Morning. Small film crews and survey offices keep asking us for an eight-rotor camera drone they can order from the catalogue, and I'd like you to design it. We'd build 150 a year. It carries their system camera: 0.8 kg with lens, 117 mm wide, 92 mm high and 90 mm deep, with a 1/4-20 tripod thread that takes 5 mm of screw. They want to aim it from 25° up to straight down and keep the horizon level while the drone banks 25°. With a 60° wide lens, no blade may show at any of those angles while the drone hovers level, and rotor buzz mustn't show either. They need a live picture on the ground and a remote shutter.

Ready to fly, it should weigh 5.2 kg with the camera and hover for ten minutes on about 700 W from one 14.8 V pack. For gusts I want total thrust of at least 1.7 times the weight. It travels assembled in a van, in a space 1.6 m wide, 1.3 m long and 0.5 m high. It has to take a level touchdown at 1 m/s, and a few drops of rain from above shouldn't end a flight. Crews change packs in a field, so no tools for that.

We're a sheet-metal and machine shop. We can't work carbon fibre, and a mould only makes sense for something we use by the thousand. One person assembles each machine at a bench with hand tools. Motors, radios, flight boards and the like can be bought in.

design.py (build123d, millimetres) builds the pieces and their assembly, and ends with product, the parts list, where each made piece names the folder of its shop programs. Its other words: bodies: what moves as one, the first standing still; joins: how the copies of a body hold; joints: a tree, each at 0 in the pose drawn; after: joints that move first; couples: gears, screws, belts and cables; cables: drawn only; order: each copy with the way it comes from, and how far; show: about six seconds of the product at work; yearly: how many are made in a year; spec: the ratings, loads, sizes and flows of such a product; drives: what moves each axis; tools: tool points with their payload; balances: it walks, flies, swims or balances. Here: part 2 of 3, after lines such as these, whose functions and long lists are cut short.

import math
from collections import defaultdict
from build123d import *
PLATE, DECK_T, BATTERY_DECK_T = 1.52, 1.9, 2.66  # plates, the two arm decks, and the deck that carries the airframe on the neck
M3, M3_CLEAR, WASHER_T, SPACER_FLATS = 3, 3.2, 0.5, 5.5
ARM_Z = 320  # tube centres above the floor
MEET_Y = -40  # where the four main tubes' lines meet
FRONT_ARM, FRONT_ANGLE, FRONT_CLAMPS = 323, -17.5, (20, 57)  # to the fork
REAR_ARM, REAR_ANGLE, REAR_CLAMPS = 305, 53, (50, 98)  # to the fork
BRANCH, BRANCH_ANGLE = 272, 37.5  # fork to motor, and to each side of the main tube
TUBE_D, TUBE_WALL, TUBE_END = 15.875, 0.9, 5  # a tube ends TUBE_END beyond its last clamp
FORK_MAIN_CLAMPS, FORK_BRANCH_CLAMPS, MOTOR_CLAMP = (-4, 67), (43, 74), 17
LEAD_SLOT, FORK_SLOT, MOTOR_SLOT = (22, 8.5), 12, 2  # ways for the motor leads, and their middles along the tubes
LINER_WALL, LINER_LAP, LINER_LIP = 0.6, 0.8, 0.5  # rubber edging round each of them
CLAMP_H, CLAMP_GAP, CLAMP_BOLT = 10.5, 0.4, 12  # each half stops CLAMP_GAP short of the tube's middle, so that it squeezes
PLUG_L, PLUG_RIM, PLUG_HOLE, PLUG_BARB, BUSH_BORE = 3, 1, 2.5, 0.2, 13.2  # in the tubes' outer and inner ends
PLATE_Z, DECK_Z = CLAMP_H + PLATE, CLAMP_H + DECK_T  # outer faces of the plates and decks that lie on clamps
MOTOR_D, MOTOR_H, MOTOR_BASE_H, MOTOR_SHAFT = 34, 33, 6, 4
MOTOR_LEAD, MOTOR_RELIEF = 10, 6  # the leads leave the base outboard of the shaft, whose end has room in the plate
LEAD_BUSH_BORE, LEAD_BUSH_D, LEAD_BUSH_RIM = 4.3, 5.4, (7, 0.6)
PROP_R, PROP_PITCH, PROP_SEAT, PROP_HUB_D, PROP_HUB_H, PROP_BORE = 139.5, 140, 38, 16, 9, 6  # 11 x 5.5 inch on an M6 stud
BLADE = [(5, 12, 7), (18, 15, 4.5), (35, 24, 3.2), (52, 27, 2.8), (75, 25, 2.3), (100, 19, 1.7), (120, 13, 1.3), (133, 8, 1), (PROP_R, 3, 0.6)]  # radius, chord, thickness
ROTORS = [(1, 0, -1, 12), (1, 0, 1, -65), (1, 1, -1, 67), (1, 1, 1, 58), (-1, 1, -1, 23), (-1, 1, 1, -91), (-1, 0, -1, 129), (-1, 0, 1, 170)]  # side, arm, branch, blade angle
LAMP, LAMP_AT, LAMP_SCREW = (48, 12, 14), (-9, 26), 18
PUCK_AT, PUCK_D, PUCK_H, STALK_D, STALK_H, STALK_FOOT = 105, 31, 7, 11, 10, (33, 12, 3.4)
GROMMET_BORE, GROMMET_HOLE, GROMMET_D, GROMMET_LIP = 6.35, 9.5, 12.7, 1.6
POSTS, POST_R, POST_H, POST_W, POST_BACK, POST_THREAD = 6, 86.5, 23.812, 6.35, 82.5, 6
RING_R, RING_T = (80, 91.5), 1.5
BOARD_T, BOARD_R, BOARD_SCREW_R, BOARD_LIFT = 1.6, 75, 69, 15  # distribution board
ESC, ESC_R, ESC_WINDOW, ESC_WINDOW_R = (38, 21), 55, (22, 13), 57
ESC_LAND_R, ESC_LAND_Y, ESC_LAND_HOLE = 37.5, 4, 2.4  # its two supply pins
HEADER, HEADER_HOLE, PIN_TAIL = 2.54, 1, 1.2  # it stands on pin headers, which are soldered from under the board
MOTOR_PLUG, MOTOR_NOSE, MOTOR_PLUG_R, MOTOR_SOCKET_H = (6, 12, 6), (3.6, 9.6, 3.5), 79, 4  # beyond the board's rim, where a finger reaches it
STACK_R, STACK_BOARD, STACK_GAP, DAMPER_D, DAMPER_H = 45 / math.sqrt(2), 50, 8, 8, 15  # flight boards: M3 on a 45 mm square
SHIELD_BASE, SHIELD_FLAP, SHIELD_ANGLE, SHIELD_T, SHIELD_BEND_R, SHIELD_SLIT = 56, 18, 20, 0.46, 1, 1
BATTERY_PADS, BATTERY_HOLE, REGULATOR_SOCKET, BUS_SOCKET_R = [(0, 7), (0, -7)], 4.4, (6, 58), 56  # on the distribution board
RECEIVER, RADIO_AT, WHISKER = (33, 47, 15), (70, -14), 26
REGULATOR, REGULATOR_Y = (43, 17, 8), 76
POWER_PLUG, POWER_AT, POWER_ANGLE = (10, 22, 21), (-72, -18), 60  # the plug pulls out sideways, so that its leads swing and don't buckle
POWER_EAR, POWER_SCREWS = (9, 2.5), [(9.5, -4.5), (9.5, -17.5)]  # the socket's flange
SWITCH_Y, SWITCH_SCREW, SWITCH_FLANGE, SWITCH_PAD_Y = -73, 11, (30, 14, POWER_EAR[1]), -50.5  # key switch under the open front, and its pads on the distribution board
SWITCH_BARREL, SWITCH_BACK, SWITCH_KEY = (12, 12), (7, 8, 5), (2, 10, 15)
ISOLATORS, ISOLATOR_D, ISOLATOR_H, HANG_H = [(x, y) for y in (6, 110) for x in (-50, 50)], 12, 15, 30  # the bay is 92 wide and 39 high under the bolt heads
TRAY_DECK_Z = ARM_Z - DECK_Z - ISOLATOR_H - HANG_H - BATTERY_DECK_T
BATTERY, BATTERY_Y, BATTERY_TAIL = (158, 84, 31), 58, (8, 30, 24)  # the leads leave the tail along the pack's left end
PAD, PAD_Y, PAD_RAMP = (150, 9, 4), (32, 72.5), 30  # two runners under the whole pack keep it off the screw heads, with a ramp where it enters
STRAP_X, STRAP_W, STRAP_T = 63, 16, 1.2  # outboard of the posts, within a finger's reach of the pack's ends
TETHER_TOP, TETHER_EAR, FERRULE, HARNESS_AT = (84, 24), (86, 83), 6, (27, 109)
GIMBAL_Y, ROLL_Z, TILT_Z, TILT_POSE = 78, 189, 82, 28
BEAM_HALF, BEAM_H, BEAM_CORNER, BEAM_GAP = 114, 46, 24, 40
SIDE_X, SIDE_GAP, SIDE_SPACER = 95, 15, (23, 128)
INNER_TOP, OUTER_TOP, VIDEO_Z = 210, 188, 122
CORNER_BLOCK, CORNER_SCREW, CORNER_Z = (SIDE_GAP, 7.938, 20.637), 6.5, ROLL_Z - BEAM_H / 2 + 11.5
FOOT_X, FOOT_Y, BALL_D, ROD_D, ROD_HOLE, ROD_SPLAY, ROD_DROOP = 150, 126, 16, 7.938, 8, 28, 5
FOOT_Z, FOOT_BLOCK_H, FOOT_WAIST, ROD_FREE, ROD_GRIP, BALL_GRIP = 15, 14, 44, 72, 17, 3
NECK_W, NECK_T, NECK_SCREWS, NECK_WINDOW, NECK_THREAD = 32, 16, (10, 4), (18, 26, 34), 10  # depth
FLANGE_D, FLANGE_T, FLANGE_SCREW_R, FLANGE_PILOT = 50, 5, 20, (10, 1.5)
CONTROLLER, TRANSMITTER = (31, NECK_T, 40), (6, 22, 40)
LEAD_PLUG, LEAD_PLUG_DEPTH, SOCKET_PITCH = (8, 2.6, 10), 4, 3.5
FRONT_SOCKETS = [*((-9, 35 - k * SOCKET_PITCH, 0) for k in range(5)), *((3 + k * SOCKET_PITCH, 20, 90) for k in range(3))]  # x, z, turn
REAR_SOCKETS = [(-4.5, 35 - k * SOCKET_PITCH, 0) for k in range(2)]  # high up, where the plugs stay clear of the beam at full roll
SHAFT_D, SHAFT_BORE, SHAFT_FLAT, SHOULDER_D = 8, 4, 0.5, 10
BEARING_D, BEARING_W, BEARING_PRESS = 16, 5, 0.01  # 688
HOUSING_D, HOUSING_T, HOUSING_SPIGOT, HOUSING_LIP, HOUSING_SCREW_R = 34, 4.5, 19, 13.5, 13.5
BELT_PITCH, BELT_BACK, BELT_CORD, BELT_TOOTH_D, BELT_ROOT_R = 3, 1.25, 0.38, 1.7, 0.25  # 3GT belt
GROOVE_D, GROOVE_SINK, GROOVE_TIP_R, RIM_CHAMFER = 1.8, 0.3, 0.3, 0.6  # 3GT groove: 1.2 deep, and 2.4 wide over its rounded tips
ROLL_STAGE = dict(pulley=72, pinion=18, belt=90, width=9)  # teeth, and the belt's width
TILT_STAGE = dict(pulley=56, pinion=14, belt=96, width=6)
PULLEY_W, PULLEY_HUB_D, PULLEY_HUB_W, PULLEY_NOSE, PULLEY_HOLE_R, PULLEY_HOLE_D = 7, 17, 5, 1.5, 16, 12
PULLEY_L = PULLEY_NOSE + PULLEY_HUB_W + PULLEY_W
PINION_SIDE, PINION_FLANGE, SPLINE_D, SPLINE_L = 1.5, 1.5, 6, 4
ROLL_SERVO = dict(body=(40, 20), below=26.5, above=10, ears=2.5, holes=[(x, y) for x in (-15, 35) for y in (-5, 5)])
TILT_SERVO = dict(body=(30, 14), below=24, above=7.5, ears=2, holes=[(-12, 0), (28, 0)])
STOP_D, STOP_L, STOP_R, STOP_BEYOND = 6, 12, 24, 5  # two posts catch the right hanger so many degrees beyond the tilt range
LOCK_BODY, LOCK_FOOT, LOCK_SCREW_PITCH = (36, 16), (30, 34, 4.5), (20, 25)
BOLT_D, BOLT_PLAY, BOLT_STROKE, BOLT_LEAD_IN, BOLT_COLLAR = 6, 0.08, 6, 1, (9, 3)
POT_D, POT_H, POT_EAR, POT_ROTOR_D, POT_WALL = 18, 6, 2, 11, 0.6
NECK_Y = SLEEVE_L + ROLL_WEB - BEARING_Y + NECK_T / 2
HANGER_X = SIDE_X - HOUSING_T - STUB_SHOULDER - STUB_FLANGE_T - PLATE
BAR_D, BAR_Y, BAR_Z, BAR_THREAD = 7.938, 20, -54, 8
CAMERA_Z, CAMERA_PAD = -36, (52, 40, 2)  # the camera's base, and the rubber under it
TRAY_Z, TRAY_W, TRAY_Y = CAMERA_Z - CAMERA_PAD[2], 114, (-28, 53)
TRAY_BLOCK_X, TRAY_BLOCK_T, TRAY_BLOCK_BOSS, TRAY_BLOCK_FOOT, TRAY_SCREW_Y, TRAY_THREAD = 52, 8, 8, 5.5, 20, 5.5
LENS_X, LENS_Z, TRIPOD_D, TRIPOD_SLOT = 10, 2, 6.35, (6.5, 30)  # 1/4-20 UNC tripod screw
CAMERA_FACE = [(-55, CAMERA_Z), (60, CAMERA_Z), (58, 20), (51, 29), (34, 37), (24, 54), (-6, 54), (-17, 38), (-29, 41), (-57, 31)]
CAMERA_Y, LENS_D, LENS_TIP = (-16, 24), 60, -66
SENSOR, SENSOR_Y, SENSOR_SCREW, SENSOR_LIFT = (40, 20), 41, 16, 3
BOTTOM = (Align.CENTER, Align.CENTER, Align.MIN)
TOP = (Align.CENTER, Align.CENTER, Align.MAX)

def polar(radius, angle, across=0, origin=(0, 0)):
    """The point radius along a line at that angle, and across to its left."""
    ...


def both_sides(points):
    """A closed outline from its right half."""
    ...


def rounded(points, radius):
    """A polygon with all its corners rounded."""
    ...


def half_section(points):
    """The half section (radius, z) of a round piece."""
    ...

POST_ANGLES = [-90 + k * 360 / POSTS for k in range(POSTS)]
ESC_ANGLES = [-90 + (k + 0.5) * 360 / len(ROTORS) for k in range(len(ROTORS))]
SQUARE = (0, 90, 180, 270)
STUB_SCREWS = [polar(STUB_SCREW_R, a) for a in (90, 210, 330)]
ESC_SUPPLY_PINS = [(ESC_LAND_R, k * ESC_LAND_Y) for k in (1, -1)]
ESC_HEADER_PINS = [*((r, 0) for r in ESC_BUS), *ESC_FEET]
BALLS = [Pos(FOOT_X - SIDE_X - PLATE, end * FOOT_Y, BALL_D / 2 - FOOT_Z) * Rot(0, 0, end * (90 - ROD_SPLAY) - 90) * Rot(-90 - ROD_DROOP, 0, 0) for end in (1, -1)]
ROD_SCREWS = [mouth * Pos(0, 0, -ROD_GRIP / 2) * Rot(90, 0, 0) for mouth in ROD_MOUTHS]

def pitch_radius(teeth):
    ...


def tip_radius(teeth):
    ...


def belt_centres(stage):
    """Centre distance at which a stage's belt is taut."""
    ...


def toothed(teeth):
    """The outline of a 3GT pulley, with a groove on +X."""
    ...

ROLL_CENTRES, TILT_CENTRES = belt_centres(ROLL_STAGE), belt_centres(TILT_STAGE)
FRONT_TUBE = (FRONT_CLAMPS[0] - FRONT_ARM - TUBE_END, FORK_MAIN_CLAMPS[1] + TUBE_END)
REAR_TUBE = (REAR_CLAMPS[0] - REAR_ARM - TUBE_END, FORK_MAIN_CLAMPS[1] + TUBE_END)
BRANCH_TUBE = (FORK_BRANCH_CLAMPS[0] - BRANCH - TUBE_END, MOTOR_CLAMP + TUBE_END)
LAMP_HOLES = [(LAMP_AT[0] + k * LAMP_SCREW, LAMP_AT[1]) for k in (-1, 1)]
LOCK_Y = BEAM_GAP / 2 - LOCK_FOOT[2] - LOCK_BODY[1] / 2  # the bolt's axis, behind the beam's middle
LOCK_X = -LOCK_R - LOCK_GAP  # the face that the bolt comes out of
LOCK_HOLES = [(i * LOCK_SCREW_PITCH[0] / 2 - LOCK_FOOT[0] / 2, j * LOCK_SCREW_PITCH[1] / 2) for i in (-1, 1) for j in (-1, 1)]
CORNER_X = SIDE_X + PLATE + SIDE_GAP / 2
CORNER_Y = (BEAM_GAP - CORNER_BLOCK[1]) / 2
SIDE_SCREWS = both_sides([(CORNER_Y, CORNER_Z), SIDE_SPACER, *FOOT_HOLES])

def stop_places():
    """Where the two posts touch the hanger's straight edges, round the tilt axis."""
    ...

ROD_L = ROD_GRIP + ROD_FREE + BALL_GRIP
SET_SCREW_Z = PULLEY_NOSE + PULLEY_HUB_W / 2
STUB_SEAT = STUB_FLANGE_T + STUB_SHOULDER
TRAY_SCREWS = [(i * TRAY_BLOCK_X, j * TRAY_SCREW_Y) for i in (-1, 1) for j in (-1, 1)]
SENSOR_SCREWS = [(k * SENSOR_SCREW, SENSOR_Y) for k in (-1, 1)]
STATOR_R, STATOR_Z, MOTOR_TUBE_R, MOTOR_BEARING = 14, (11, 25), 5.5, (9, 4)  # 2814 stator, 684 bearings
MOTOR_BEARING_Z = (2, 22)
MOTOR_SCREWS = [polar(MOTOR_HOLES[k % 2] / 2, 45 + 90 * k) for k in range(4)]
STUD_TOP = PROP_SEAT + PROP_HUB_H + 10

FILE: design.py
def make_motor_bell():
    """Bell with fourteen magnets, shaft, circlip and the propeller adapter with its M6 stud."""
    r, shaft, lip, roof, stud = MOTOR_D / 2, MOTOR_SHAFT / 2, MOTOR_BASE_H + 1, MOTOR_H - 3.5, PROP_BORE / 2
    clip, thrust = MOTOR_BEARING_Z[0] - 0.1, MOTOR_BEARING_Z[1] + MOTOR_BEARING[1] + 0.1
    with BuildPart() as bell:
        revolve(half_section([(0, 0.5), (shaft, 0.5), (shaft, clip - 0.6), (3.5, clip - 0.6), (3.5, clip), (shaft, clip), (shaft, thrust), (2.8, thrust), (2.8, roof), (r - 1.2, roof),
                              (r - 1.2, lip), (r, lip), (r, MOTOR_H - 3), (r - 4, MOTOR_H), (7, MOTOR_H), (7, PROP_SEAT), (stud, PROP_SEAT), (stud, STUD_TOP - 0.6),
                              (stud - 0.6, STUD_TOP), (0, STUD_TOP)]), Axis.Z)
        with BuildSketch(Plane.XY.offset(STATOR_Z[0])):
            with PolarLocations(STATOR_R + 1.3, 14):
                Rectangle(2, 5)
        extrude(amount=STATOR_Z[1] - STATOR_Z[0])
        with BuildSketch(Plane.XY.offset(roof)):
            with PolarLocations(10.5, 5):
                Circle(2.4)
        extrude(amount=MOTOR_H, mode=Mode.SUBTRACT)
    return bell.part


def blade_section(radius, chord, thick, hand):
    """A cambered section, set at the pitch angle; it flattens toward the hub."""
    angle = min(math.degrees(math.atan(PROP_PITCH / 2 / math.pi / radius)), 10 + 0.9 * radius)
    shape = lambda points: [polar(chord * u, angle, thick * v) for u, v in points]
    back, face = [(0.42, 0), (0.33, 0.42), (0.1, 0.6), (-0.25, 0.42), (-0.58, 0.06)], [(-0.58, -0.06), (-0.25, -0.2), (0.1, -0.38), (0.33, -0.3), (0.42, 0)]
    back, face = ([(radius, hand * y, PROP_HUB_H / 2 + z) for y, z in shape(side)] for side in (back, face))
    return Face(Wire([Edge.make_spline(back), Edge.make_line(back[-1], face[0]), Edge.make_spline(face)]))


def propeller(hand):
    sections = [blade_section(*row, hand) for row in BLADE]
    with BuildPart() as blade:
        loft(sections)
    with BuildPart() as prop:
        Cylinder(PROP_HUB_D / 2, PROP_HUB_H, align=BOTTOM)
        with PolarLocations(0, 2):
            add(blade.part)
        Hole(PROP_BORE / 2 + 0.05)
    return prop.part


def make_left_propeller():
    """Turns anticlockwise, seen from above."""
    return propeller(1)


def make_right_propeller():
    return propeller(-1)


def boxed(size, radius, sockets=()):
    """A bought unit in a case with rounded corners, standing on z = 0, with its sockets (place, size)."""
    with BuildPart() as unit:
        with BuildSketch():
            RectangleRounded(*size[:2], radius)
        extrude(amount=size[2])
        for place, mouth in sockets:
            with Locations(place):
                Box(*mouth, mode=Mode.SUBTRACT)
    return unit.part


def make_lamp():
    with BuildPart() as lamp:
        add(boxed(LAMP, 2))
        chamfer(lamp.edges().group_by(Axis.Z)[0], 1.5)
        with Locations((-LAMP_SCREW, 0, LAMP[2]), (LAMP_SCREW, 0, LAMP[2])):
            Hole(M3 / 2, 8)
    return lamp.part


def make_compass_puck():
    with BuildPart() as puck:
        Cylinder(PUCK_D / 2, PUCK_H, align=BOTTOM)
        fillet(puck.edges().filter_by(GeomType.CIRCLE), 3)
    return puck.part


MOTOR_SOCKET = Pos(MOTOR_PLUG_R - ESC_R, 0, HEADER - MOTOR_SOCKET_H)  # its mouth, on the speed controller


def motor_nose(grip):
    """Two bevelled edges let it in one way round only."""
    with BuildPart() as nose:
        Box(MOTOR_NOSE[0] + grip, *MOTOR_NOSE[1:], align=BOTTOM)
        chamfer(nose.edges().filter_by(Axis.Z).group_by(Axis.Y)[0], 1)
    return nose.part


def make_speed_controller():
    """Six transistors and a processor on a small board, which stands on its pins; X points outward, to the motor's socket."""
    spots = lambda pins, z: Locations(*((r - ESC_R, across, z) for r, across in pins))
    with BuildPart() as unit:
        with BuildSketch(Plane.XY.offset(HEADER)):
            Rectangle(*ESC)
            Rectangle(MOTOR_PLUG_R - ESC_R + MOTOR_PLUG[0] / 2, MOTOR_PLUG[1], align=(Align.MIN, Align.CENTER))
        extrude(amount=BOARD_T)
        with Locations((5, 0, HEADER + BOARD_T)):
            with GridLocations(8, 6.5, 2, 3):
                Box(6, 5, 1.2, align=BOTTOM)
        with Locations((-9, 0, HEADER + BOARD_T)):
            Box(7, 7, 1.2, align=BOTTOM)
        for pins, hole in ((ESC_SUPPLY_PINS, ESC_LAND_HOLE), (ESC_HEADER_PINS, HEADER_HOLE)):
            with spots(pins, 0):
                Box(HEADER, HEADER, HEADER, align=BOTTOM)
                Cylinder(hole / 2 - 0.15, BOARD_T + PIN_TAIL, align=TOP)
        with Locations(MOTOR_SOCKET):
            Box(*MOTOR_PLUG[:2], MOTOR_SOCKET_H, align=BOTTOM)
            add(motor_nose(0), mode=Mode.SUBTRACT)
    return unit.part


def make_motor_plug():
    """Its lead leaves toward -X."""
    with BuildPart() as plug:
        Box(*MOTOR_PLUG, align=TOP)
        chamfer(plug.edges().group_by(Axis.Z)[0], 0.6)
        add(motor_nose(PLUG_GRIP))
    return plug.part


def stack_board(parts):
    """A 50 mm board of the flight stack with its chips and sockets (x, y, length, width, height)."""
    with BuildPart() as board:
        with BuildSketch():
            RectangleRounded(STACK_BOARD + 1, STACK_BOARD + 1, 3)
            with PolarLocations(STACK_R, 4, 45):
                Circle(M3_CLEAR / 2, mode=Mode.SUBTRACT)
        extrude(amount=BOARD_T)
        for x, y, *size in parts:
            with Locations((x, y, BOARD_T)):
                Box(*size, align=BOTTOM)
    return board.part


def make_flight_board():
    return stack_board([(0, 0, 12, 12, 1.5), (-12, 9, 5, 5, 1.5), (11, -11, 8, 8, 4), (22, 0, 6, 18, 5), (-22, 0, 6, 12, 5), (0, 22, 14, 6, 5), (0, -22, 14, 6, 5)])


def make_navigation_board():
    return stack_board([(0, 0, 14, 14, 1.5), (-12, -12, 12, 11, 2), (22, 0, 6, 12, 5), (-22, 0, 6, 12, 5), (0, 22, 14, 6, 5)])


def make_satellite_receiver():
    return stack_board([(0, 0, 25, 25, 6), (22, 0, 6, 12, 5)])


RADIO_SOCKET = (-13, 0, RECEIVER[2])


def make_radio_receiver():
    """Its socket is on top, and its whisker antenna stands out to the right."""
    with BuildPart() as unit:
        add(boxed(RECEIVER, 3, [(RADIO_SOCKET, (5, 24, 6))]))
        with Locations((RECEIVER[0] / 2, -2, 8)):
            Cylinder(0.8, WHISKER, rotation=(0, 90, 0), align=BOTTOM)
    return unit.part


def make_servo_regulator():
    return boxed(REGULATOR, 2)


def lead_plug(grip):
    """Z points out of its socket, whose mouth is z = 0; two bevelled edges key it."""
    with BuildPart() as plug:
        with Locations((0, 0, -LEAD_PLUG_DEPTH)):
            Box(LEAD_PLUG[0], LEAD_PLUG[1] + grip, LEAD_PLUG[2], align=BOTTOM)
        chamfer(plug.edges().filter_by(Axis.Z).group_by(Axis.Y)[0], 0.7)
    return plug.part


FRONT_MOUTHS, REAR_MOUTHS = ([Pos(x, face * CONTROLLER[1] / 2, z) * Rot(-90 * face, 0, 0) * Rot(0, 0, turn) for x, z, turn in sockets] for face, sockets in ((-1, FRONT_SOCKETS), (1, REAR_SOCKETS)))


def make_gimbal_controller():
    with BuildPart() as unit:
        add(boxed(CONTROLLER, 2))
        with Locations(*FRONT_MOUTHS, *REAR_MOUTHS):
            add(lead_plug(0), mode=Mode.SUBTRACT)
    return unit.part


BOLT_OUT, BOLT_IN = BOLT_STROKE - 0.3, 14  # the bolt's nose and collar, from the lock's face


def make_roll_lock():
    """A solenoid on a flat foot; the bolt comes out along +X at the origin, and the foot lies toward +Z"""
    length, side = LOCK_BODY
    with BuildPart() as case:
        Box(length, side, side, align=(Align.MAX, Align.CENTER, Align.CENTER))
        chamfer(case.edges().filter_by(Axis.X).group_by(Axis.Z)[0], 2)
        with BuildSketch(Plane.XY.offset(side / 2)):
            RectangleRounded(*LOCK_FOOT[:2], 2, align=(Align.MAX, Align.CENTER))
            with Locations(*LOCK_HOLES):
                Circle(M3 / 2, mode=Mode.SUBTRACT)
        extrude(amount=LOCK_FOOT[2])
        with Locations(Plane.YZ):
            Hole(BOLT_D / 2, BOLT_IN)
        with Locations(Plane.YZ.offset(-BOLT_IN)):
            Hole(BOLT_COLLAR[0] / 2 + 0.1, BOLT_COLLAR[1] + BOLT_STROKE)
    return case.part


def make_roll_lock_bolt():
    """A spring in the case shoots it; the coil draws it back."""
    r, collar, tail = (BOLT_D - BOLT_PLAY) / 2, BOLT_COLLAR[0] / 2, -BOLT_IN - BOLT_COLLAR[1]
    with BuildPart() as bolt:
        with BuildSketch():
            Polygon((tail, 0), (BOLT_OUT, 0), (BOLT_OUT, r - BOLT_LEAD_IN), (BOLT_OUT - BOLT_LEAD_IN, r), (-BOLT_IN, r), (-BOLT_IN, collar), (tail, collar), align=None)
        revolve(axis=Axis.X)
    return bolt.part


def make_video_transmitter():
    with BuildPart() as unit:
        Box(*TRANSMITTER, align=BOTTOM)
        with Locations((TRANSMITTER[0] / 2, 0, 0)):
            with GridLocations(1, 4, 1, 4):
                Box(2, 1.6, TRANSMITTER[2], align=BOTTOM, mode=Mode.SUBTRACT)
    return unit.part


def make_battery():
    with BuildPart() as pack:
        Box(*BATTERY, align=BOTTOM)
        fillet(pack.edges().filter_by(Axis.X), 3)
        with Locations((-BATTERY[0] / 2, BATTERY[1] / 2 - 4, BATTERY[2] / 2)):
            Box(*BATTERY_TAIL, align=(Align.MAX, Align.MAX, Align.CENTER))
    return pack.part


def make_battery_strap():
    """Round the battery and through two slots of the deck, whose underside is z = 0."""
    height = BATTERY_DECK_T + PAD[2] + BATTERY[2]
    with BuildPart() as strap:
        with BuildSketch(Plane.YZ):
            with Locations((0, height / 2)):
                RectangleRounded(BATTERY[1] + 2 * STRAP_T, height + 2 * STRAP_T, STRAP_T + 0.5)
                RectangleRounded(BATTERY[1], height, 0.5, mode=Mode.SUBTRACT)
        extrude(amount=STRAP_W / 2, both=True)
    return strap.part


PLUG_NOSE, PLUG_GRIP = (6, 9, 17), 0.04


def plug_nose(grip):
    """Two bevelled edges let it in one way round only."""
    with BuildPart() as nose:
        Box(PLUG_NOSE[0] + grip, *PLUG_NOSE[1:], align=(Align.CENTER, Align.MAX, Align.CENTER))
        chamfer(nose.edges().filter_by(Axis.Y).group_by(Axis.Z)[0], 1.5)
    return nose.part


def make_power_socket():
    """Its mouth is at the origin and faces +Y; its flange is screwed under the deck."""
    with BuildPart() as socket:
        Box(*POWER_PLUG, align=(Align.CENTER, Align.MAX, Align.CENTER))
        chamfer(socket.edges().filter_by(Axis.Y).group_by(Axis.Z)[0], 2)
        add(plug_nose(0), mode=Mode.SUBTRACT)
        with Locations((POWER_PLUG[0] / 2, 0, POWER_PLUG[2] / 2)):
            Box(POWER_EAR[0], POWER_PLUG[1], POWER_EAR[1], align=(Align.MIN, Align.MAX, Align.MAX))
        with Locations(*POWER_SCREWS):
            Hole(M3_CLEAR / 2)
    return socket.part


def make_battery_plug():
    with BuildPart() as plug:
        Box(POWER_PLUG[0], POWER_PLUG[1] - 6, POWER_PLUG[2] - 1, align=(Align.CENTER, Align.MIN, Align.CENTER))
        chamfer(plug.edges().filter_by(Axis.Y).group_by(Axis.Z)[0], 2)
        add(plug_nose(PLUG_GRIP))
    return plug.part


def make_key_switch():
    """Screwed under the lower deck, whose underside is z = 0. The key is in, and the lead leaves the contacts toward +Y."""
    length, width, thick = SWITCH_FLANGE
    with BuildPart() as switch:
        with BuildSketch():
            RectangleRounded(length, width, 6)
            with Locations((-SWITCH_SCREW, 0), (SWITCH_SCREW, 0)):
                Circle(M3_CLEAR / 2, mode=Mode.SUBTRACT)
        extrude(amount=-thick)
        Cylinder(SWITCH_BARREL[0] / 2, SWITCH_BARREL[1], align=BOTTOM)
        with Locations((0, 0, SWITCH_BARREL[1])):
            Box(*SWITCH_BACK, align=BOTTOM)
        with Locations((0, 0, -thick)):
            Box(*SWITCH_KEY, align=TOP)
    return switch.part


def bobbin(diameter, height):
    """A rubber mount with an M3 stud below and an M3 thread above."""
    r, thread = diameter / 2, M3 / 2
    with BuildPart() as mount:
        revolve(half_section([(0, -6), (thread, -6), (thread, 0), (r, 0), (r, 2), (r - 1.2, height / 2), (r, height - 2), (r, height), (thread, height), (thread, height - 5.5), (0, height - 5.5)]), Axis.Z)
    return mount.part


def make_isolator():
    return bobbin(ISOLATOR_D, ISOLATOR_H)


def make_damper():
    return bobbin(DAMPER_D, DAMPER_H)


def spacer(length, stud=0):
    """An M3 hexagon spacer, tapped through, or with a stud below."""
    with BuildPart() as post:
        with BuildSketch():
            RegularPolygon(SPACER_FLATS / 2, 6, major_radius=False)
        extrude(amount=length)
        with Locations((0, 0, length)):
            Hole(M3 / 2, length - 2 if stud else length)
        if stud:
            Cylinder(M3 / 2, stud, align=TOP)
    return post.part


def tube_insert(bore, shank):
    """Sits in a tube's end, which is z = 0, and covers the cut edge. The shank is given from the tube's inner wall."""
    wall = TUBE_D / 2 - TUBE_WALL
    with BuildPart() as insert:
        revolve(half_section([(bore / 2, -PLUG_L), *((wall + r, z) for r, z in shank), (TUBE_D / 2, 0), (TUBE_D / 2, PLUG_RIM / 2),
                              (TUBE_D / 2 - PLUG_RIM / 2, PLUG_RIM), (bore / 2, PLUG_RIM)]), Axis.Z)
    return insert.part


def make_tube_plug():
    """Two barbs grip the raw bore; the hole drains the tube."""
    return tube_insert(PLUG_HOLE, [(r, z) for k in (2, 1) for r, z in ((-PLUG_BARB, -k * PLUG_L / 2), (PLUG_BARB, (1 - k) * PLUG_L / 2 - 0.5), (-PLUG_BARB, (1 - k) * PLUG_L / 2 - 0.5))] + [(-PLUG_BARB, 0)])


def make_tube_bush():
    """Slit, so that it suits any raw bore."""
    with BuildPart() as bush:
        add(tube_insert(BUSH_BORE, [(-0.2, -PLUG_L), (-0.03, 0.6 - PLUG_L), (-0.03, 0)]))
        Box(TUBE_D, 0.8, 3 * PLUG_L, align=(Align.MIN, Align.CENTER, Align.CENTER), mode=Mode.SUBTRACT)
    return bush.part


def make_motor_lead_bush():
    """Lines the lead's hole in a motor plate, whose underside is z = 0."""
    with BuildPart() as bush:
        Cylinder(LEAD_BUSH_D / 2, PLATE - 0.1, align=BOTTOM)
        Cylinder(LEAD_BUSH_RIM[0] / 2, LEAD_BUSH_RIM[1], align=TOP)
        Hole(LEAD_BUSH_BORE / 2)
    return bush.part


def make_slot_liner():
    """Rubber edging of U section round a lead slot; the tube lies along X, with the slot toward +Z."""
    outside, inside = TUBE_D / 2, TUBE_D / 2 - TUBE_WALL
    with BuildPart() as wall:
        Cylinder(outside, 2 * LEAD_SLOT[0], rotation=(0, 90, 0))
        Cylinder(inside, 2 * LEAD_SLOT[0], rotation=(0, 90, 0), mode=Mode.SUBTRACT)
        with BuildSketch():
            SlotOverall(*LEAD_SLOT)
        extrude(amount=TUBE_D, mode=Mode.SUBTRACT)
    with BuildPart() as liner:
        with BuildSketch():
            SlotOverall(*(size + 2 * LINER_LAP for size in LEAD_SLOT))
            SlotOverall(*(size - 2 * LINER_WALL for size in LEAD_SLOT), mode=Mode.SUBTRACT)
        extrude(amount=TUBE_D)
        Cylinder(outside + LINER_LIP, 2 * LEAD_SLOT[0], rotation=(0, 90, 0), mode=Mode.INTERSECT)
        Cylinder(inside - LINER_LIP, 2 * LEAD_SLOT[0], rotation=(0, 90, 0), mode=Mode.SUBTRACT)
        add(wall.part, mode=Mode.SUBTRACT)
    return liner.part


def grommet(deck):
    """The deck lies from z = 0 upward."""
    bore, groove, r, top = GROMMET_BORE / 2, GROMMET_HOLE / 2, GROMMET_D / 2, deck + GROMMET_LIP
    with BuildPart() as eye:
        revolve(half_section([(bore, -GROMMET_LIP), (r - 1, -GROMMET_LIP), (r, -0.5), (r, 0), (groove, 0), (groove, deck), (r, deck), (r, deck + 0.5), (r - 1, top), (bore, top)]), Axis.Z)
    return eye.part


def make_round_spacer():
    with BuildPart() as sleeve:
        Cylinder(3, SENSOR_LIFT, align=BOTTOM)
        Hole(M3_CLEAR / 2)
    return sleeve.part


def servo_case(servo):
    """The output is on Z; the ears stand on z = 0."""
    (length, width), ends = servo["body"], [x for x, _ in servo["holes"]]
    with BuildPart() as case:
        with BuildSketch(Plane.XY.offset(-servo["below"])):
            with Locations(((length - width) / 2, 0)):
                RectangleRounded(length, width, 2)
        extrude(amount=servo["below"] + servo["above"] - 2)
        Cylinder(width / 2 - 1, servo["above"], align=BOTTOM)
        with BuildSketch():
            with Locations(((length - width) / 2, 0)):
                RectangleRounded(max(ends) - min(ends) + 7, width - 1, 1.5)
            with Locations(*servo["holes"]):
                Circle(M3_CLEAR / 2, mode=Mode.SUBTRACT)
        extrude(amount=servo["ears"])
        with Locations((0, 0, servo["above"])):
            Hole(SPLINE_D / 2 + 0.03, 6)
    return case.part


def make_servo_output():
    """The splined output shaft; z = 0 is the top of the case."""
    with BuildPart() as output:
        with Locations((0, 0, SPLINE_L)):
            Cylinder(SPLINE_D / 2, SPLINE_L + 5.9, align=TOP)
            Hole(M3 / 2, 6)
    return output.part


PINION_LIFT, PINION_WEB = 0.5, 6


def pinion(stage):
    """A flanged 3GT pulley for the servo's spline."""
    length = stage["width"] + 2 * PINION_SIDE
    with BuildPart() as wheel:
        extrude(toothed(stage["pinion"]), amount=length)
        with Locations((0, 0, 0.5), (0, 0, length - 0.5)):
            Cylinder(tip_radius(stage["pinion"]) + PINION_FLANGE, 1)
        Hole(M3_CLEAR / 2)
        Hole(SPLINE_D / 2, SPLINE_L - PINION_LIFT)
        with Locations((0, 0, length)):
            Hole(3.1, length - PINION_WEB)
    return wheel.part


def belt_point(stage, run):
    """Point and outward angle at a distance along a belt's pitch line, from the far side of the large pulley (at the origin); the small one is on -X."""
    big, small, centres = pitch_radius(stage["pulley"]), pitch_radius(stage["pinion"]), belt_centres(stage)
    wrap = math.pi / 2 + math.asin((big - small) / centres)
    straight, length = centres * math.sin(wrap), stage["belt"] * BELT_PITCH
    run %= length
    way, run = (1, run) if run <= length / 2 else (-1, length - run)
    if run <= big * wrap + straight:
        angle = math.degrees(min(run / big, wrap))
        x, y = polar(big, angle, max(run - big * wrap, 0))
    else:
        angle = math.degrees(wrap + (run - big * wrap - straight) / small)
        x, y = polar(small, angle, origin=(-centres, 0))
    return (x, way * y), way * angle


def belt_tooth():
    """A 3GT tooth with its root fillets. The pitch line is Y, and the tooth points to -X."""
    with BuildSketch() as tooth:
        Rectangle(2 * BELT_CORD - 0.04, BELT_PITCH - 0.6)
        with Locations((-BELT_CORD - GROOVE_SINK, 0)):
            Circle(BELT_TOOTH_D / 2)
        fillet(tooth.vertices().filter_by(lambda v: v.X < 0 and abs(v.Y) < BELT_TOOTH_D / 2), BELT_ROOT_R)
    return tooth.sketch


def belt(stage, phase):
    centres, pulley, wheel = belt_centres(stage), tip_radius(stage["pulley"]), tip_radius(stage["pinion"])
    lean = 90 + math.degrees(math.asin((pulley - wheel) / centres))
    with BuildPart() as band:
        with BuildSketch():
            for more, mode in ((BELT_BACK, Mode.ADD), (0, Mode.SUBTRACT)):
                big, small = ([polar(r + more, a, origin=(x, 0)) for a in (-lean, far, lean)] for r, x, far in ((pulley, 0, 0), (wheel, -centres, 180)))
                add(Face(Wire([Edge.make_three_point_arc(*big), Edge.make_line(big[2], small[2]), Edge.make_three_point_arc(*small[::-1]), Edge.make_line(small[0], big[0])])), mode=mode)
            with Locations(*(Pos(*at) * Rot(0, 0, angle) for k in range(stage["belt"]) for at, angle in [belt_point(stage, (k + phase) * BELT_PITCH)])):
                add(belt_tooth())
        extrude(amount=stage["width"] / 2, both=True)
    return band.part


TILT_PHASE = TILT_POSE * TILT_STAGE["pulley"] / 360 % 1


def make_roll_belt():
    return belt(ROLL_STAGE, 0)


def make_tilt_belt():
    return belt(TILT_STAGE, TILT_PHASE)


def make_potentiometer():
    with BuildPart() as body:
        Cylinder(POT_D / 2, POT_H, align=BOTTOM)
        with BuildSketch():
            SlotCenterToCenter(2 * HOUSING_SCREW_R, 7)
        extrude(amount=POT_EAR)
        with Locations((0, POT_D / 2, POT_H / 2)):
            Box(8, 4, POT_H - 2)
        Hole(SHAFT_D / 2 + 0.5)
        with Locations((0, 0, POT_H / 2)):
            Cylinder(POT_ROTOR_D / 2 + 0.03, POT_H - 2 * POT_WALL, mode=Mode.SUBTRACT)
        with GridLocations(2 * HOUSING_SCREW_R, 1, 2, 1):
            Hole(M3_CLEAR / 2)
    return body.part


def make_potentiometer_rotor():
    """Its D-shaped hole takes the flat of the shaft."""
    with BuildPart() as rotor:
        with BuildSketch(Plane.XY.offset(POT_WALL + 0.05)):
            Circle(POT_ROTOR_D / 2)
            Circle(SHAFT_D / 2 + 0.02, mode=Mode.SUBTRACT)
            with Locations((SHAFT_D / 2 - SHAFT_FLAT + 0.52, 0)):
                Rectangle(1, SHAFT_D / 2 + 0.5)
        extrude(amount=POT_H - 2 * POT_WALL - 0.1)
    return rotor.part


def make_camera():
    """Body, grip, finder hump and lens; the tilt axis is X."""
    front, back = CAMERA_Y
    with BuildPart() as camera:
        with BuildSketch(Plane.XZ.offset(-back)):
            add(rounded(CAMERA_FACE, 4))
        extrude(amount=back - front)
        fillet(camera.edges().group_by(Axis.Y)[-1], 2)
        with BuildSketch(Plane.XZ.offset(-front)):
            add(rounded([(-10, 30), (29, 30), (22, 51), (-3, 51)], 3))
        extrude(amount=13, taper=8)
        with BuildSketch(Plane.XY.offset(CAMERA_Z + 1)):
            with Locations((-40, front - 3)):
                RectangleRounded(27, 36, 11)
        extrude(amount=62, taper=1)
        with Locations((-41, front - 9, CAMERA_Z + 63)):
            Cylinder(5, 2, align=BOTTOM)
        with Locations((-32, 8, 36)):
            Cylinder(9, 6, align=BOTTOM)
        with Locations((LENS_X - 1, 8, 54)):
            Box(20, 20, 1.5, align=BOTTOM)
        with Locations((8, back, -4)):
            Box(72, 2, 50, mode=Mode.SUBTRACT)
        r, length = LENS_D / 2, front - LENS_TIP
        with BuildPart(mode=Mode.PRIVATE) as lens:
            revolve(half_section([(0, 0), (r - 1, 0), (r - 1, 8), (r + 1, 10), (r + 1, 30), (r - 1, 31), (r - 1, 35), (r, 36), (r, length - 1), (r - 1, length),
                                  (r - 4, length), (r - 9, length - 6), (0, length - 3)]), Axis.Z)
        with Locations(Plane((LENS_X, front, LENS_Z), z_dir=(0, -1, 0))):
            add(lens.part)
        with Locations(Pos(LENS_X, 0, CAMERA_Z) * Rot(180, 0, 0)):
            Hole(TRIPOD_D / 2, 6)
        with Locations(VIDEO_PORT):
            Box(16, 10, 4, mode=Mode.SUBTRACT)
    return camera.part


VIDEO_PORT, VIDEO_PLUG, VIDEO_BOOT = (60, 4, -12), (9, 14, 46), 5.5  # the plug's 8 mm nose is out before its boot meets the hanger


def make_video_plug():
    """A plug for the camera's video and shutter port; the video lead leaves its top, and the shutter lead its boot."""
    with BuildPart() as plug:
        Box(8, 10, 4 + PLUG_GRIP, align=(Align.MAX, Align.CENTER, Align.CENTER))
        Box(*VIDEO_PLUG, align=(Align.MIN, Align.CENTER, Align.CENTER))
        chamfer(plug.edges().filter_by(Axis.Y).group_by(Axis.X)[-1], 2)
        with Locations((VIDEO_PLUG[0], 0, 0)):
            Cylinder(3, VIDEO_BOOT, rotation=(0, 90, 0), align=BOTTOM)
    return plug.part


TRIPOD_L = 8  # 4.5 of it enter the camera


def make_camera_screw():
    with BuildPart() as screw:
        with BuildSketch():
            Circle(9)
            with PolarLocations(9.4, 12):
                Circle(1.2, mode=Mode.SUBTRACT)
        extrude(amount=7)
        Cylinder(TRIPOD_D / 2, TRIPOD_L, align=TOP)
    return screw.part


# Standard parts

def button_screw(length):
    """ISO 7380, M3"""
    with BuildPart() as screw:
        with BuildSketch(Plane.XZ):
            with BuildLine():
                Polyline((1.15, 1.65), (0, 1.65), (0, -length), (M3 / 2, -length), (M3 / 2, 0), (2.85, 0), (2.85, 0.25))
                ThreePointArc((2.85, 0.25), (2.15, 1.1), (1.15, 1.65))
            make_face()
        revolve(axis=Axis.Z)
        with BuildSketch(Plane.XY.offset(0.65)):
            RegularPolygon(0.98, 6, major_radius=False)
        extrude(amount=1, mode=Mode.SUBTRACT)
    return screw.part


def set_screw(length):
    """ISO 4026, M3"""
    with BuildPart() as screw:
        revolve(half_section([(0, 0), (M3 / 2, 0), (M3 / 2, 0.36 - length), (1.15, -length), (0, -length)]), Axis.Z)
        with BuildSketch():
            RegularPolygon(0.75, 6, major_radius=False)
        extrude(amount=-1.9, mode=Mode.SUBTRACT)
    return screw.part


def locknut(thread, flats, hexagon, height):
    """ISO 10511"""
    with BuildPart() as nut:
        with BuildSketch():
            RegularPolygon(flats / 2, 6, major_radius=False)
        extrude(amount=hexagon)
        with Locations((0, 0, hexagon)):
            Cone(0.47 * flats, 0.4 * flats, height - hexagon, align=BOTTOM)
        Hole(thread / 2)
    return nut.part


def ring(bore, outside, width):
    with BuildPart() as part:
        Cylinder(outside / 2, width, align=BOTTOM)
        Hole(bore / 2)
    return part.part


# Where every copy sits, what it moves with, and the order in which it is put there

PLACES, BODIES, JOINS = defaultdict(list), defaultdict(list), []
FRAME, AIRFRAME, CRADLE = "gimbal frame", "airframe", "cradle"
BODIES[FRAME] = []
OVER = Rot(180, 0, 0)
UP, DOWN, LEFT, RIGHT, FRONT, REAR = (0, 0, 1), (0, 0, -1), (-1, 0, 0), (1, 0, 0), (0, -1, 0), (0, 1, 0)
ON_WASHER = Pos(0, 0, WASHER_T)
LIGHT_SCREW, LIGHT_NUT = "Aluminium screw M3x30", "Aluminium locknut M3"  # in all nylon clamps, at 0.3 N m: light arms, and no steel near the compass


def copy(piece, place, body):
    PLACES[piece].append(place)
    BODIES[body].append(name := f"{piece}-{len(PLACES[piece])}")
    return name


def point(place, at=(0, 0, 0)):
    return [round(v, 3) + 0 for v in (place * Pos(*at)).position]


def way(place, along=UP):
    return [round(v, 5) + 0 for v in (place * Pos(*along)).position - place.position]


def put(copies, source, travel=40):
    return {"put": [copies] if isinstance(copies, str) else list(copies), "from": list(source), "travel": travel}


def fit(piece, places, body, source=None, travel=40):
    """A step that brings copies of a piece to their places, along their own Z unless a way is given."""
    return put([copy(piece, place, body) for place in places], source or way(places[0]), travel)


def screws(length, places, body):
    return fit(f"Screw M3x{length}", places, body, travel=length + 3)


def nuts(places, body):
    return fit("Locknut M3", places, body, travel=8)


def washers(places, body):
    return fit("Washer M3", places, body, travel=8)


def group(name, steps):
    return {"group": name, "steps": steps}


def join(step, other, how):
    JOINS.extend([name, other, how] for name in step["put"])
    return step


def first(step):
    return step["put"][0]


def upper_halves(seats, source):
    return fit("Half clamp", seats, AIRFRAME, source, 30)


def lower_halves(seats, keyed):
    return put([copy("Keyed half clamp" if k in keyed else "Half clamp", seat * OVER, AIRFRAME) for k, seat in enumerate(seats)], DOWN, 25)


def bolt_holes(seats, z):
    return [seat * Pos(0, k * CLAMP_BOLT, z) for seat in seats for k in (-1, 1)]


def bolts(seats, z, kind=LIGHT_SCREW):
    """Two bolts for each clamp. They go in first, and locate the halves and plates that are threaded onto them."""
    return fit(kind, bolt_holes(seats, z), AIRFRAME, travel=33)


def bolt_nuts(seats, z, kind=LIGHT_NUT):
    return fit(kind, [hole * OVER for hole in bolt_holes(seats, z)], AIRFRAME, travel=8)


HUB = Pos(0, 0, ARM_Z)
ARMS = [(FRONT_ARM, FRONT_ANGLE, FRONT_CLAMPS, "Front tube", FRONT_TUBE), (REAR_ARM, REAR_ANGLE, REAR_CLAMPS, "Rear tube", REAR_TUBE)]
root_of = lambda side, arm: HUB * Pos(0, MEET_Y, 0) * Rot(0, 0, 90 + side * (ARMS[arm][1] - 90))
fork_of = lambda side, arm: root_of(side, arm) * Pos(ARMS[arm][0], 0, 0)
branch_of = lambda side, arm, turn: fork_of(side, arm) * Rot(0, 0, turn * BRANCH_ANGLE)

TIPS = [branch_of(*rotor[:3]) * Pos(BRANCH, 0, 0) for rotor in ROTORS]
SPINS = [1 if n % 2 else -1 for n in range(len(ROTORS))]  # neighbours turn opposite ways
ROTOR_NAMES = [f"rotor {n + 1}" for n in range(len(ROTORS))]
ROTOR_SEATS = [Pos(*point(tip, (0, 0, PLATE_Z))) * Rot(0, 0, rotor[3]) for tip, rotor in zip(TIPS, ROTORS)]
PUCK_SEAT = branch_of(-1, 1, 1) * Pos(PUCK_AT, 0, 0)
tip_seats = lambda n: [TIPS[n] * Pos(end * MOTOR_CLAMP, 0, 0) for end in (-1, 1)]


def motor_group(n):
    tip, (_, arm, turn, _) = TIPS[n], ROTORS[n]
    seat = tip * Pos(0, 0, PLATE_Z)
    plate = fit("Motor plate" if arm else "Lamp motor plate", [tip * Pos(0, 0, CLAMP_H) if arm or turn < 0 else seat * OVER], AIRFRAME, UP)
    steps = [plate, join(fit("Motor lead bush", [tip * Pos(MOTOR_LEAD, 0, CLAMP_H)], AIRFRAME, DOWN, 5), first(plate), "glue"),
             put([copy("Motor base", seat, AIRFRAME), copy("Motor stator", seat, AIRFRAME), *(copy("Motor bearing", seat * Pos(0, 0, z), AIRFRAME) for z in MOTOR_BEARING_Z),
                  copy("Motor bell", ROTOR_SEATS[n], ROTOR_NAMES[n])], UP),
             screws(6, [tip * Pos(x, y, CLAMP_H) * OVER for x, y in MOTOR_SCREWS], AIRFRAME)]
    if not arm:
        steps += [fit("Lamp", [tip * Pos(LAMP_AT[0], -turn * LAMP_AT[1], CLAMP_H - LAMP[2])], AIRFRAME, DOWN),
                  screws(8, [seat * Pos(x, -turn * y, 0) for x, y in LAMP_HOLES], AIRFRAME)]
    return group(f"motor {n + 1}", [*steps, bolts(tip_seats(n), PLATE_Z), upper_halves(tip_seats(n), DOWN)])


def tube_steps(piece, place, ends, slots):
    """A tube gets a bush at its inner end, a plug at its outer end and a liner in each slot, and is laid in its clamps."""
    tube = fit(piece, [place], AIRFRAME)
    inserts = [join(fit(insert, [place * Pos(x, 0, 0) * Rot(0, turn, 0)], AIRFRAME, travel=8), first(tube), how)
               for insert, how, x, turn in zip(("Tube bush", "Tube plug"), ("glue", "press"), ends, (-90, 90))]
    liners = [fit("Slot liner", [place * slot], AIRFRAME, travel=8) for slot in slots]
    return [group(first(tube).lower(), [tube, *inserts, *liners]), put(f"@{first(tube).lower()}", DOWN)]


def arm_group(k):
    """A fork with its three tubes and two motors; it is built upside down on its bolts."""
    pair = (2 * k, 2 * k + 1)
    side, arm = ROTORS[pair[0]][:2]
    fork, has_puck = fork_of(side, arm), (side, arm) == (-1, 1)
    seats = [*(fork * Pos(at, 0, 0) for at in FORK_MAIN_CLAMPS), *(branch_of(side, arm, turn) * Pos(at, 0, 0) for turn in (-1, 1) for at in FORK_BRANCH_CLAMPS)]
    steps = [fit("Fork plate", [fork * Pos(0, 0, CLAMP_H)], AIRFRAME), bolts(seats, PLATE_Z), upper_halves(seats, DOWN),
             *tube_steps(ARMS[arm][3], fork * Rot(90, 0, 0), ARMS[arm][4], [Pos(FORK_SLOT, 0, 0), Pos(FORK_SLOT, 0, 0) * OVER]),
             *(step for n in pair for step in tube_steps("Branch tube", TIPS[n], BRANCH_TUBE, [Pos(MOTOR_SLOT, 0, 0)])),
             lower_halves(seats, (1, 2, 4)), fit("Fork plate", [fork * Pos(0, 0, -PLATE_Z)], AIRFRAME, DOWN), bolt_nuts(seats, -PLATE_Z)]
    for n in pair:
        steps += [motor_group(n), put(f"@motor {n + 1}", UP), lower_halves(tip_seats(n), (1,)),
                  fit("Lower motor plate", [TIPS[n] * Pos(0, 0, -PLATE_Z)], AIRFRAME, DOWN), bolt_nuts(tip_seats(n), -PLATE_Z)]
    if has_puck:
        under, foot = [PUCK_SEAT * OVER], CLAMP_H + STALK_FOOT[2]
        steps += [lower_halves([PUCK_SEAT], ()), bolts(under, CLAMP_H), upper_halves([PUCK_SEAT], UP), stalk := fit("Puck stalk", [PUCK_SEAT * Pos(0, 0, CLAMP_H)], AIRFRAME),
                  fit("Nylon washer M3", bolt_holes([PUCK_SEAT], foot), AIRFRAME, travel=8), bolt_nuts(under, -foot - WASHER_T),
                  join(fit("Compass puck", [PUCK_SEAT * Pos(0, 0, CLAMP_H + STALK_H)], AIRFRAME), first(stalk), "glue")]
    return group(f"arm {k + 1}", steps)


BOARD = HUB * Pos(0, 0, DECK_Z + BOARD_LIFT)
ESC_SEATS = [BOARD * Rot(0, 0, a) * Pos(ESC_R, 0, BOARD_T) for a in ESC_ANGLES]
STACK = [BOARD * Pos(0, 0, BOARD_T + DAMPER_H + k * (BOARD_T + STACK_GAP)) * Rot(0, 0, 45) for k in range(3)]
STACK_HOLES = [Pos(*polar(STACK_R, a + 45), 0) for a in SQUARE]
POWER = HUB * Pos(*POWER_AT, -DECK_Z - POWER_PLUG[2] / 2) * Rot(0, 0, POWER_ANGLE)
SWITCH_SEAT = HUB * Pos(0, SWITCH_Y, -DECK_Z)
CLAMP_FLAT = Location(Plane.YZ)  # a root clamp's own frame in its seat


def airframe_group():
    """The decks and root clamps are stacked on their bolts. The arms slide in one at a time, each held by its key screw, and the bolts are then tightened to 0.6 N m."""
    roots = [root_of(*ROTORS[2 * k][:2]) for k in range(4)]
    seats = [root * Pos(at, 0, 0) for k, root in enumerate(roots) for at in ARMS[ROTORS[2 * k][1]][2]]
    under = [seat * OVER for seat in seats]
    posts = [HUB * Rot(0, 0, a) * Pos(POST_R, 0, DECK_Z) for a in POST_ANGLES]
    spacers = [HUB * Pos(*polar(BOARD_SCREW_R, a), DECK_Z) for a in SQUARE]
    mounts = [HUB * Pos(x, y, -DECK_Z - ISOLATOR_H) for x, y in ISOLATORS]
    deck = fit("Lower deck", [HUB * Pos(0, 0, -DECK_Z)], AIRFRAME)
    ears = [POWER * Pos(x, y, POWER_PLUG[2] / 2 - POWER_EAR[1]) * OVER for x, y in POWER_SCREWS]
    ears += [SWITCH_SEAT * Pos(k * SWITCH_SCREW, 0, -SWITCH_FLANGE[2]) * OVER for k in (-1, 1)]
    steps = [deck, fit("Grommet", [HUB * Pos(x, y, -DECK_Z) for x, y in (HARNESS_AT, *BATTERY_PADS)], AIRFRAME, travel=8),
             fit("Key switch", [SWITCH_SEAT], AIRFRAME, DOWN),
             fit("Power socket", [POWER], AIRFRAME, DOWN), washers(ears, AIRFRAME),
             screws(10, [ear * ON_WASHER for ear in ears], AIRFRAME), nuts([ear * OVER * Pos(0, 0, POWER_EAR[1] + DECK_T) for ear in ears], AIRFRAME),
             fit("Isolator", mounts, AIRFRAME, DOWN), screws(6, [m * Pos(0, 0, ISOLATOR_H + DECK_T) for m in mounts], AIRFRAME),
             fit(f"Spacer M3x{HANG_H}", [m * Pos(0, 0, -HANG_H) for m in mounts], AIRFRAME, DOWN),
             join(fit("Radio receiver", [HUB * Pos(*RADIO_AT, -CLAMP_H)], AIRFRAME), first(deck), "glue"),
             join(fit("Servo regulator", [HUB * Pos(0, REGULATOR_Y, -CLAMP_H)], AIRFRAME), first(deck), "glue"),
             bolts(under, DECK_Z, "Screw M3x30"), *(fit("Root clamp", [seat * CLAMP_FLAT for seat in some], AIRFRAME, UP, 35) for some in (under, seats)),
             group("upper deck", [fit("Upper deck", [HUB * Pos(0, 0, CLAMP_H)], AIRFRAME), fit("Ring post", posts, AIRFRAME), fit("Spacer M3x15", spacers, AIRFRAME),
                                  screws(6, [p * Pos(0, 0, -DECK_T) * OVER for p in posts + spacers], AIRFRAME)]),
             put("@upper deck", UP, 60), bolt_nuts(under, -DECK_Z, "Locknut M3")]
    for k, root in enumerate(roots):
        steps += [arm_group(k), put(f"@arm {k + 1}", way(root, RIGHT), 110), screws(6, [under[2 * k] * Pos(0, 0, DECK_Z)], AIRFRAME)]
    board = fit("Distribution board", [BOARD], AIRFRAME)
    on_stack = lambda level, z: [STACK[level] * hole * Pos(0, 0, z) for hole in STACK_HOLES]
    controllers = join(fit("Speed controller", ESC_SEATS, AIRFRAME), first(board), "solder")
    plugs = [join({"put": [copy("Motor plug", seat * MOTOR_SOCKET, AIRFRAME)], "path": [[0, 0, -MOTOR_NOSE[2] - 0.2], [25 * v for v in way(seat, RIGHT)]]}, name, "press")
             for seat, name in zip(ESC_SEATS, controllers["put"])]
    steps += [group("power board", [board, controllers, fit("Damper", on_stack(0, -DAMPER_H), AIRFRAME),
                                    nuts([p * OVER for p in on_stack(0, -DAMPER_H - BOARD_T)], AIRFRAME)]),
              put("@power board", UP, 60), screws(6, [p * Pos(0, 0, BOARD_LIFT + BOARD_T) for p in spacers], AIRFRAME), *plugs,
              fit("Flight board", [STACK[0]], AIRFRAME), fit("Stud spacer M3x8", on_stack(0, BOARD_T), AIRFRAME),
              fit("Navigation board", [STACK[1]], AIRFRAME), fit("Stud spacer M3x8", on_stack(1, BOARD_T), AIRFRAME),
              fit("Satellite shield", [STACK[2]], AIRFRAME), fit("Satellite receiver", [STACK[2] * Pos(0, 0, SHIELD_T)], AIRFRAME),
              screws(6, on_stack(2, SHIELD_T + BOARD_T), AIRFRAME),
              fit("Top ring", [HUB * Pos(0, 0, DECK_Z + POST_H)], AIRFRAME, travel=70), screws(6, [p * Pos(0, 0, POST_H + RING_T) for p in posts], AIRFRAME)]
    return group("airframe", steps)


GIMBAL = Pos(0, GIMBAL_Y, 0)
TILT = GIMBAL * Pos(0, 0, TILT_Z) * Rot(TILT_POSE, 0, 0)
ACROSS = Location(Plane.YZ)  # a side plate's own frame: X rearward, Y up, Z to the right
SIDES = {1: Location(), -1: Rot(0, 0, 180)}
BEAM = GIMBAL * Pos(0, 0, ROLL_Z) * Rot(90, 0, 0)  # a beam plate's own frame: X to the right, Y up, Z forward
ROLL = GIMBAL * Pos(0, 0, ROLL_Z) * Rot(-90, 0, 0)  # along the roll axis: Z rearward
STUBS = {side: TILT * turn * ACROSS * Pos(0, 0, HANGER_X + PLATE) for side, turn in SIDES.items()}
ROLL_SERVO_SEAT = ROLL * Pos(-ROLL_CENTRES, 0, -BEAM_GAP / 2 - PLATE - ROLL_SERVO["ears"])
LOCK_SEAT = ROLL * Pos(LOCK_X, 0, LOCK_Y)
TILT_SERVO_SEAT = GIMBAL * ACROSS * Pos(0, TILT_Z + TILT_CENTRES, SIDE_X - TILT_SERVO["ears"]) * Rot(0, 0, 90)
DECK = Pos(0, 0, TRAY_DECK_Z)
CONTROLLER_SEAT = Pos(NECK_W / 2 + CONTROLLER[0] / 2, GIMBAL_Y + NECK_Y, TRAY_DECK_Z - FLANGE_T - 1 - CONTROLLER[2])
TRANSMITTER_SEAT = GIMBAL * Pos(SIDE_X + 2 * PLATE + SIDE_GAP + TRANSMITTER[0] / 2, 0, VIDEO_Z - TRANSMITTER[2] / 2)
SENSOR_SEAT = TILT * Pos(0, SENSOR_Y, TRAY_Z + SENSOR_LIFT)


def cradle_group():
    bars = fit("Cross bar", [TILT * Pos(0, k * BAR_Y, BAR_Z) * ACROSS for k in (-1, 1)], CRADLE)
    blocks = [TILT * Pos(k * TRAY_BLOCK_X, 0, BAR_Z) * ACROSS for k in (-1, 1)]
    steps = [fit("Tray block", blocks, CRADLE), {**bars, "travel": 160}]
    for side, turn in SIDES.items():
        hanger = TILT * turn * ACROSS * Pos(0, 0, HANGER_X)
        steps += [group(f"hanger {side}", [fit("Hanger", [hanger], CRADLE), fit("Drive stub" if side > 0 else "Tilt stub", [STUBS[side]], CRADLE),
                                          screws(5, [hanger * Pos(*at, 0) * OVER for at in STUB_SCREWS], CRADLE)]),
                  put(f"@hanger {side}", (side, 0, 0)), screws(8, [hanger * Pos(k * BAR_Y, BAR_Z, PLATE) for k in (-1, 1)], CRADLE)]
    return group("cradle", [
        *steps, tray := fit("Camera tray", [TILT * Pos(0, 0, TRAY_Z - PLATE)], CRADLE, travel=20), screws(6, [TILT * Pos(x, y, TRAY_Z) for x, y in TRAY_SCREWS], CRADLE),
        join(fit("Camera pad", [TILT * Pos(LENS_X, 0, TRAY_Z)], CRADLE, travel=10), first(tray), "glue"),
        *(fit("Set screw M3x4", [TILT * Pos(i * TRAY_BLOCK_X, j * (BAR_Y + BAR_D / 2 + 4), BAR_Z) * Rot(-90 * j, 0, 0) for i in (-1, 1)], CRADLE, travel=10) for j in (-1, 1)),
        fit("Round spacer", [TILT * Pos(x, y, TRAY_Z) for x, y in SENSOR_SCREWS], CRADLE), fit("Sensor board", [SENSOR_SEAT], CRADLE),
        screws(12, [TILT * Pos(x, y, TRAY_Z + SENSOR_LIFT + BOARD_T) for x, y in SENSOR_SCREWS], CRADLE), nuts([TILT * Pos(x, y, TRAY_Z - PLATE) * OVER for x, y in SENSOR_SCREWS], CRADLE)])


def bearing_steps(face, moving, pot):
    """Housing, bearing and screws on a plate; face is the housing's open side, with Z toward the plate. A potentiometer takes two of the four screws."""
    housing = fit("Bearing housing", [face], FRAME, way(face, DOWN), 15)
    outer, inner = copy("Bearing outer ring", face, FRAME), copy("Bearing inner ring", face, moving)
    JOINS.append([outer, first(housing), "press"])
    heads = [face * Pos(*polar(HOUSING_SCREW_R, a), HOUSING_T + PLATE) for a in SQUARE]
    return [housing, put([outer, inner], way(face, DOWN), 15), screws(6, heads[1::2] if pot else heads, FRAME)], inner


def pot_steps(face, turn, moving):
    seat = face * Pos(0, 0, HOUSING_T + PLATE)
    return [put([copy("Potentiometer", seat, FRAME), copy("Potentiometer rotor", turn, moving)], way(face), 20),
            screws(8, [seat * Pos(k * HOUSING_SCREW_R, 0, POT_EAR) for k in (-1, 1)], FRAME)]


def servo_steps(name, servo, seat):
    """A servo goes through its plate's window, with its ears on the near face. Its screws are left slack until the belt is on."""
    near, far = ([seat * Pos(x, y, z) * turn for x, y in servo["holes"]] for z, turn in ((0, OVER), (servo["ears"] + PLATE, Location())))
    return [put([copy(f"{name} servo", seat, FRAME), copy(f"{name} servo output", seat * Pos(0, 0, servo["above"]), f"{name.lower()} pinion")], way(seat, DOWN), 45),
            washers(near, FRAME), screws(10, [face * ON_WASHER for face in near], FRAME), washers(far, FRAME), nuts([face * ON_WASHER for face in far], FRAME)]


def pinion_steps(name, piece, servo, seat, turn):
    body, place = f"{name.lower()} pinion", seat * Pos(0, 0, servo["above"] + PINION_LIFT) * Rot(0, 0, turn)
    return [join(fit(piece, [place], body, travel=10), f"{name} servo output-1", "press"), screws(6, [place * Pos(0, 0, PINION_WEB)], body)]


def shaft_screw(place, body):
    """A set screw on the flat of the shaft, which runs along the place's Z."""
    return fit("Set screw M3x5", [place * Pos(SHAFT_D / 2 - SHAFT_FLAT + 5, 0, 0) * Rot(0, 90, 0)], body, travel=15)


def side_steps(side):
    """A side frame: inner plate with bearing, the drive or the potentiometer, blocks, feet and outer plate."""
    turn, out, shaft = GIMBAL * SIDES[side], (side, 0, 0), "Drive stub-1" if side > 0 else "Tilt stub-1"
    plate = lambda x: turn * ACROSS * Pos(0, 0, x)
    face, outside, foot = plate(SIDE_X - HOUSING_T) * Pos(0, TILT_Z, 0), SIDE_X + 2 * PLATE + SIDE_GAP, turn * Pos(SIDE_X + PLATE, 0, FOOT_Z)
    bearing, inner = bearing_steps(face, CRADLE, side < 0)
    JOINS.append([inner, shaft, "press"])
    steps = [fit("Inner side plate", [plate(SIDE_X)], FRAME), *bearing]
    if side > 0:
        steps += [*servo_steps("Tilt", TILT_SERVO, TILT_SERVO_SEAT), fit("Stop post", [plate(SIDE_X - STOP_L) * Pos(*at, 0) for at in stop_places()], FRAME, LEFT),
                  screws(8, [plate(SIDE_X + PLATE) * Pos(*at, 0) for at in stop_places()], FRAME)]
    steps += [fit("Corner block", [turn * Pos(CORNER_X, k * CORNER_Y, CORNER_Z) for k in (-1, 1)], FRAME, out),
              fit("Spacer M3x15", [plate(SIDE_X + PLATE) * Pos(*at, 0) for at in both_sides([SIDE_SPACER])], FRAME), fit("Foot block", [foot], FRAME, out),
              screws(8, [plate(SIDE_X) * Pos(*at, 0) * OVER for at in SIDE_SCREWS], FRAME)]
    steps = [group(f"side {side}", steps), put(f"@side {side}", out, 40),
             join(fit("Long lead bush" if side > 0 else "Lead bush", [STUBS[side] * Pos(0, 0, -PLATE)], CRADLE, travel=40), shaft, "glue")]
    outer = fit("Outer side plate", [plate(outside - PLATE)], FRAME)
    if side > 0:
        pulley = STUBS[side] * Pos(0, 0, STUB_SEAT + BEARING_W)
        band = plate(SIDE_X - HOUSING_T + BEARING_W + PULLEY_L - PULLEY_W / 2) * Pos(0, TILT_Z, 0) * Rot(0, 0, -90)
        bearing, inner = bearing_steps(plate(outside + HOUSING_T) * Pos(0, TILT_Z, 0) * OVER, CRADLE, False)
        JOINS.append([inner, shaft, "press"])
        steps += [fit("Large pulley", [pulley], CRADLE, travel=30), shaft_screw(pulley * Pos(0, 0, SET_SCREW_Z), CRADLE),
                  *pinion_steps("Tilt", "Small pulley", TILT_SERVO, TILT_SERVO_SEAT, TILT_PHASE * 360 / TILT_STAGE["pinion"]),
                  {"put": [copy("Tilt belt", band, FRAME)], "in_place": "threaded"}, group("outer plate", [outer, *bearing]), put("@outer plate", out, 20)]
    else:
        steps += [*pot_steps(face, STUBS[side] * Pos(0, 0, STUB_SEAT + HOUSING_T + PLATE), CRADLE), outer]
    steps.append(screws(8, [plate(outside) * Pos(*at, 0) for at in SIDE_SCREWS], FRAME))
    for ball, screw in zip(BALLS, ROD_SCREWS):
        rod = fit("Foot rod", [foot * ball * Pos(0, 0, BALL_GRIP - ROD_L)], FRAME, travel=30)
        steps += [rod, fit("Set screw M3x3", [foot * screw * Pos(0, 0, ROD_D / 2 + 3)], FRAME, travel=10), join(fit("Foot ball", [foot * ball], FRAME, travel=20), first(rod), "press")]
    if side > 0:
        steps.append(join(fit("Video transmitter", [TRANSMITTER_SEAT], FRAME, out), first(outer), "glue"))
    return steps
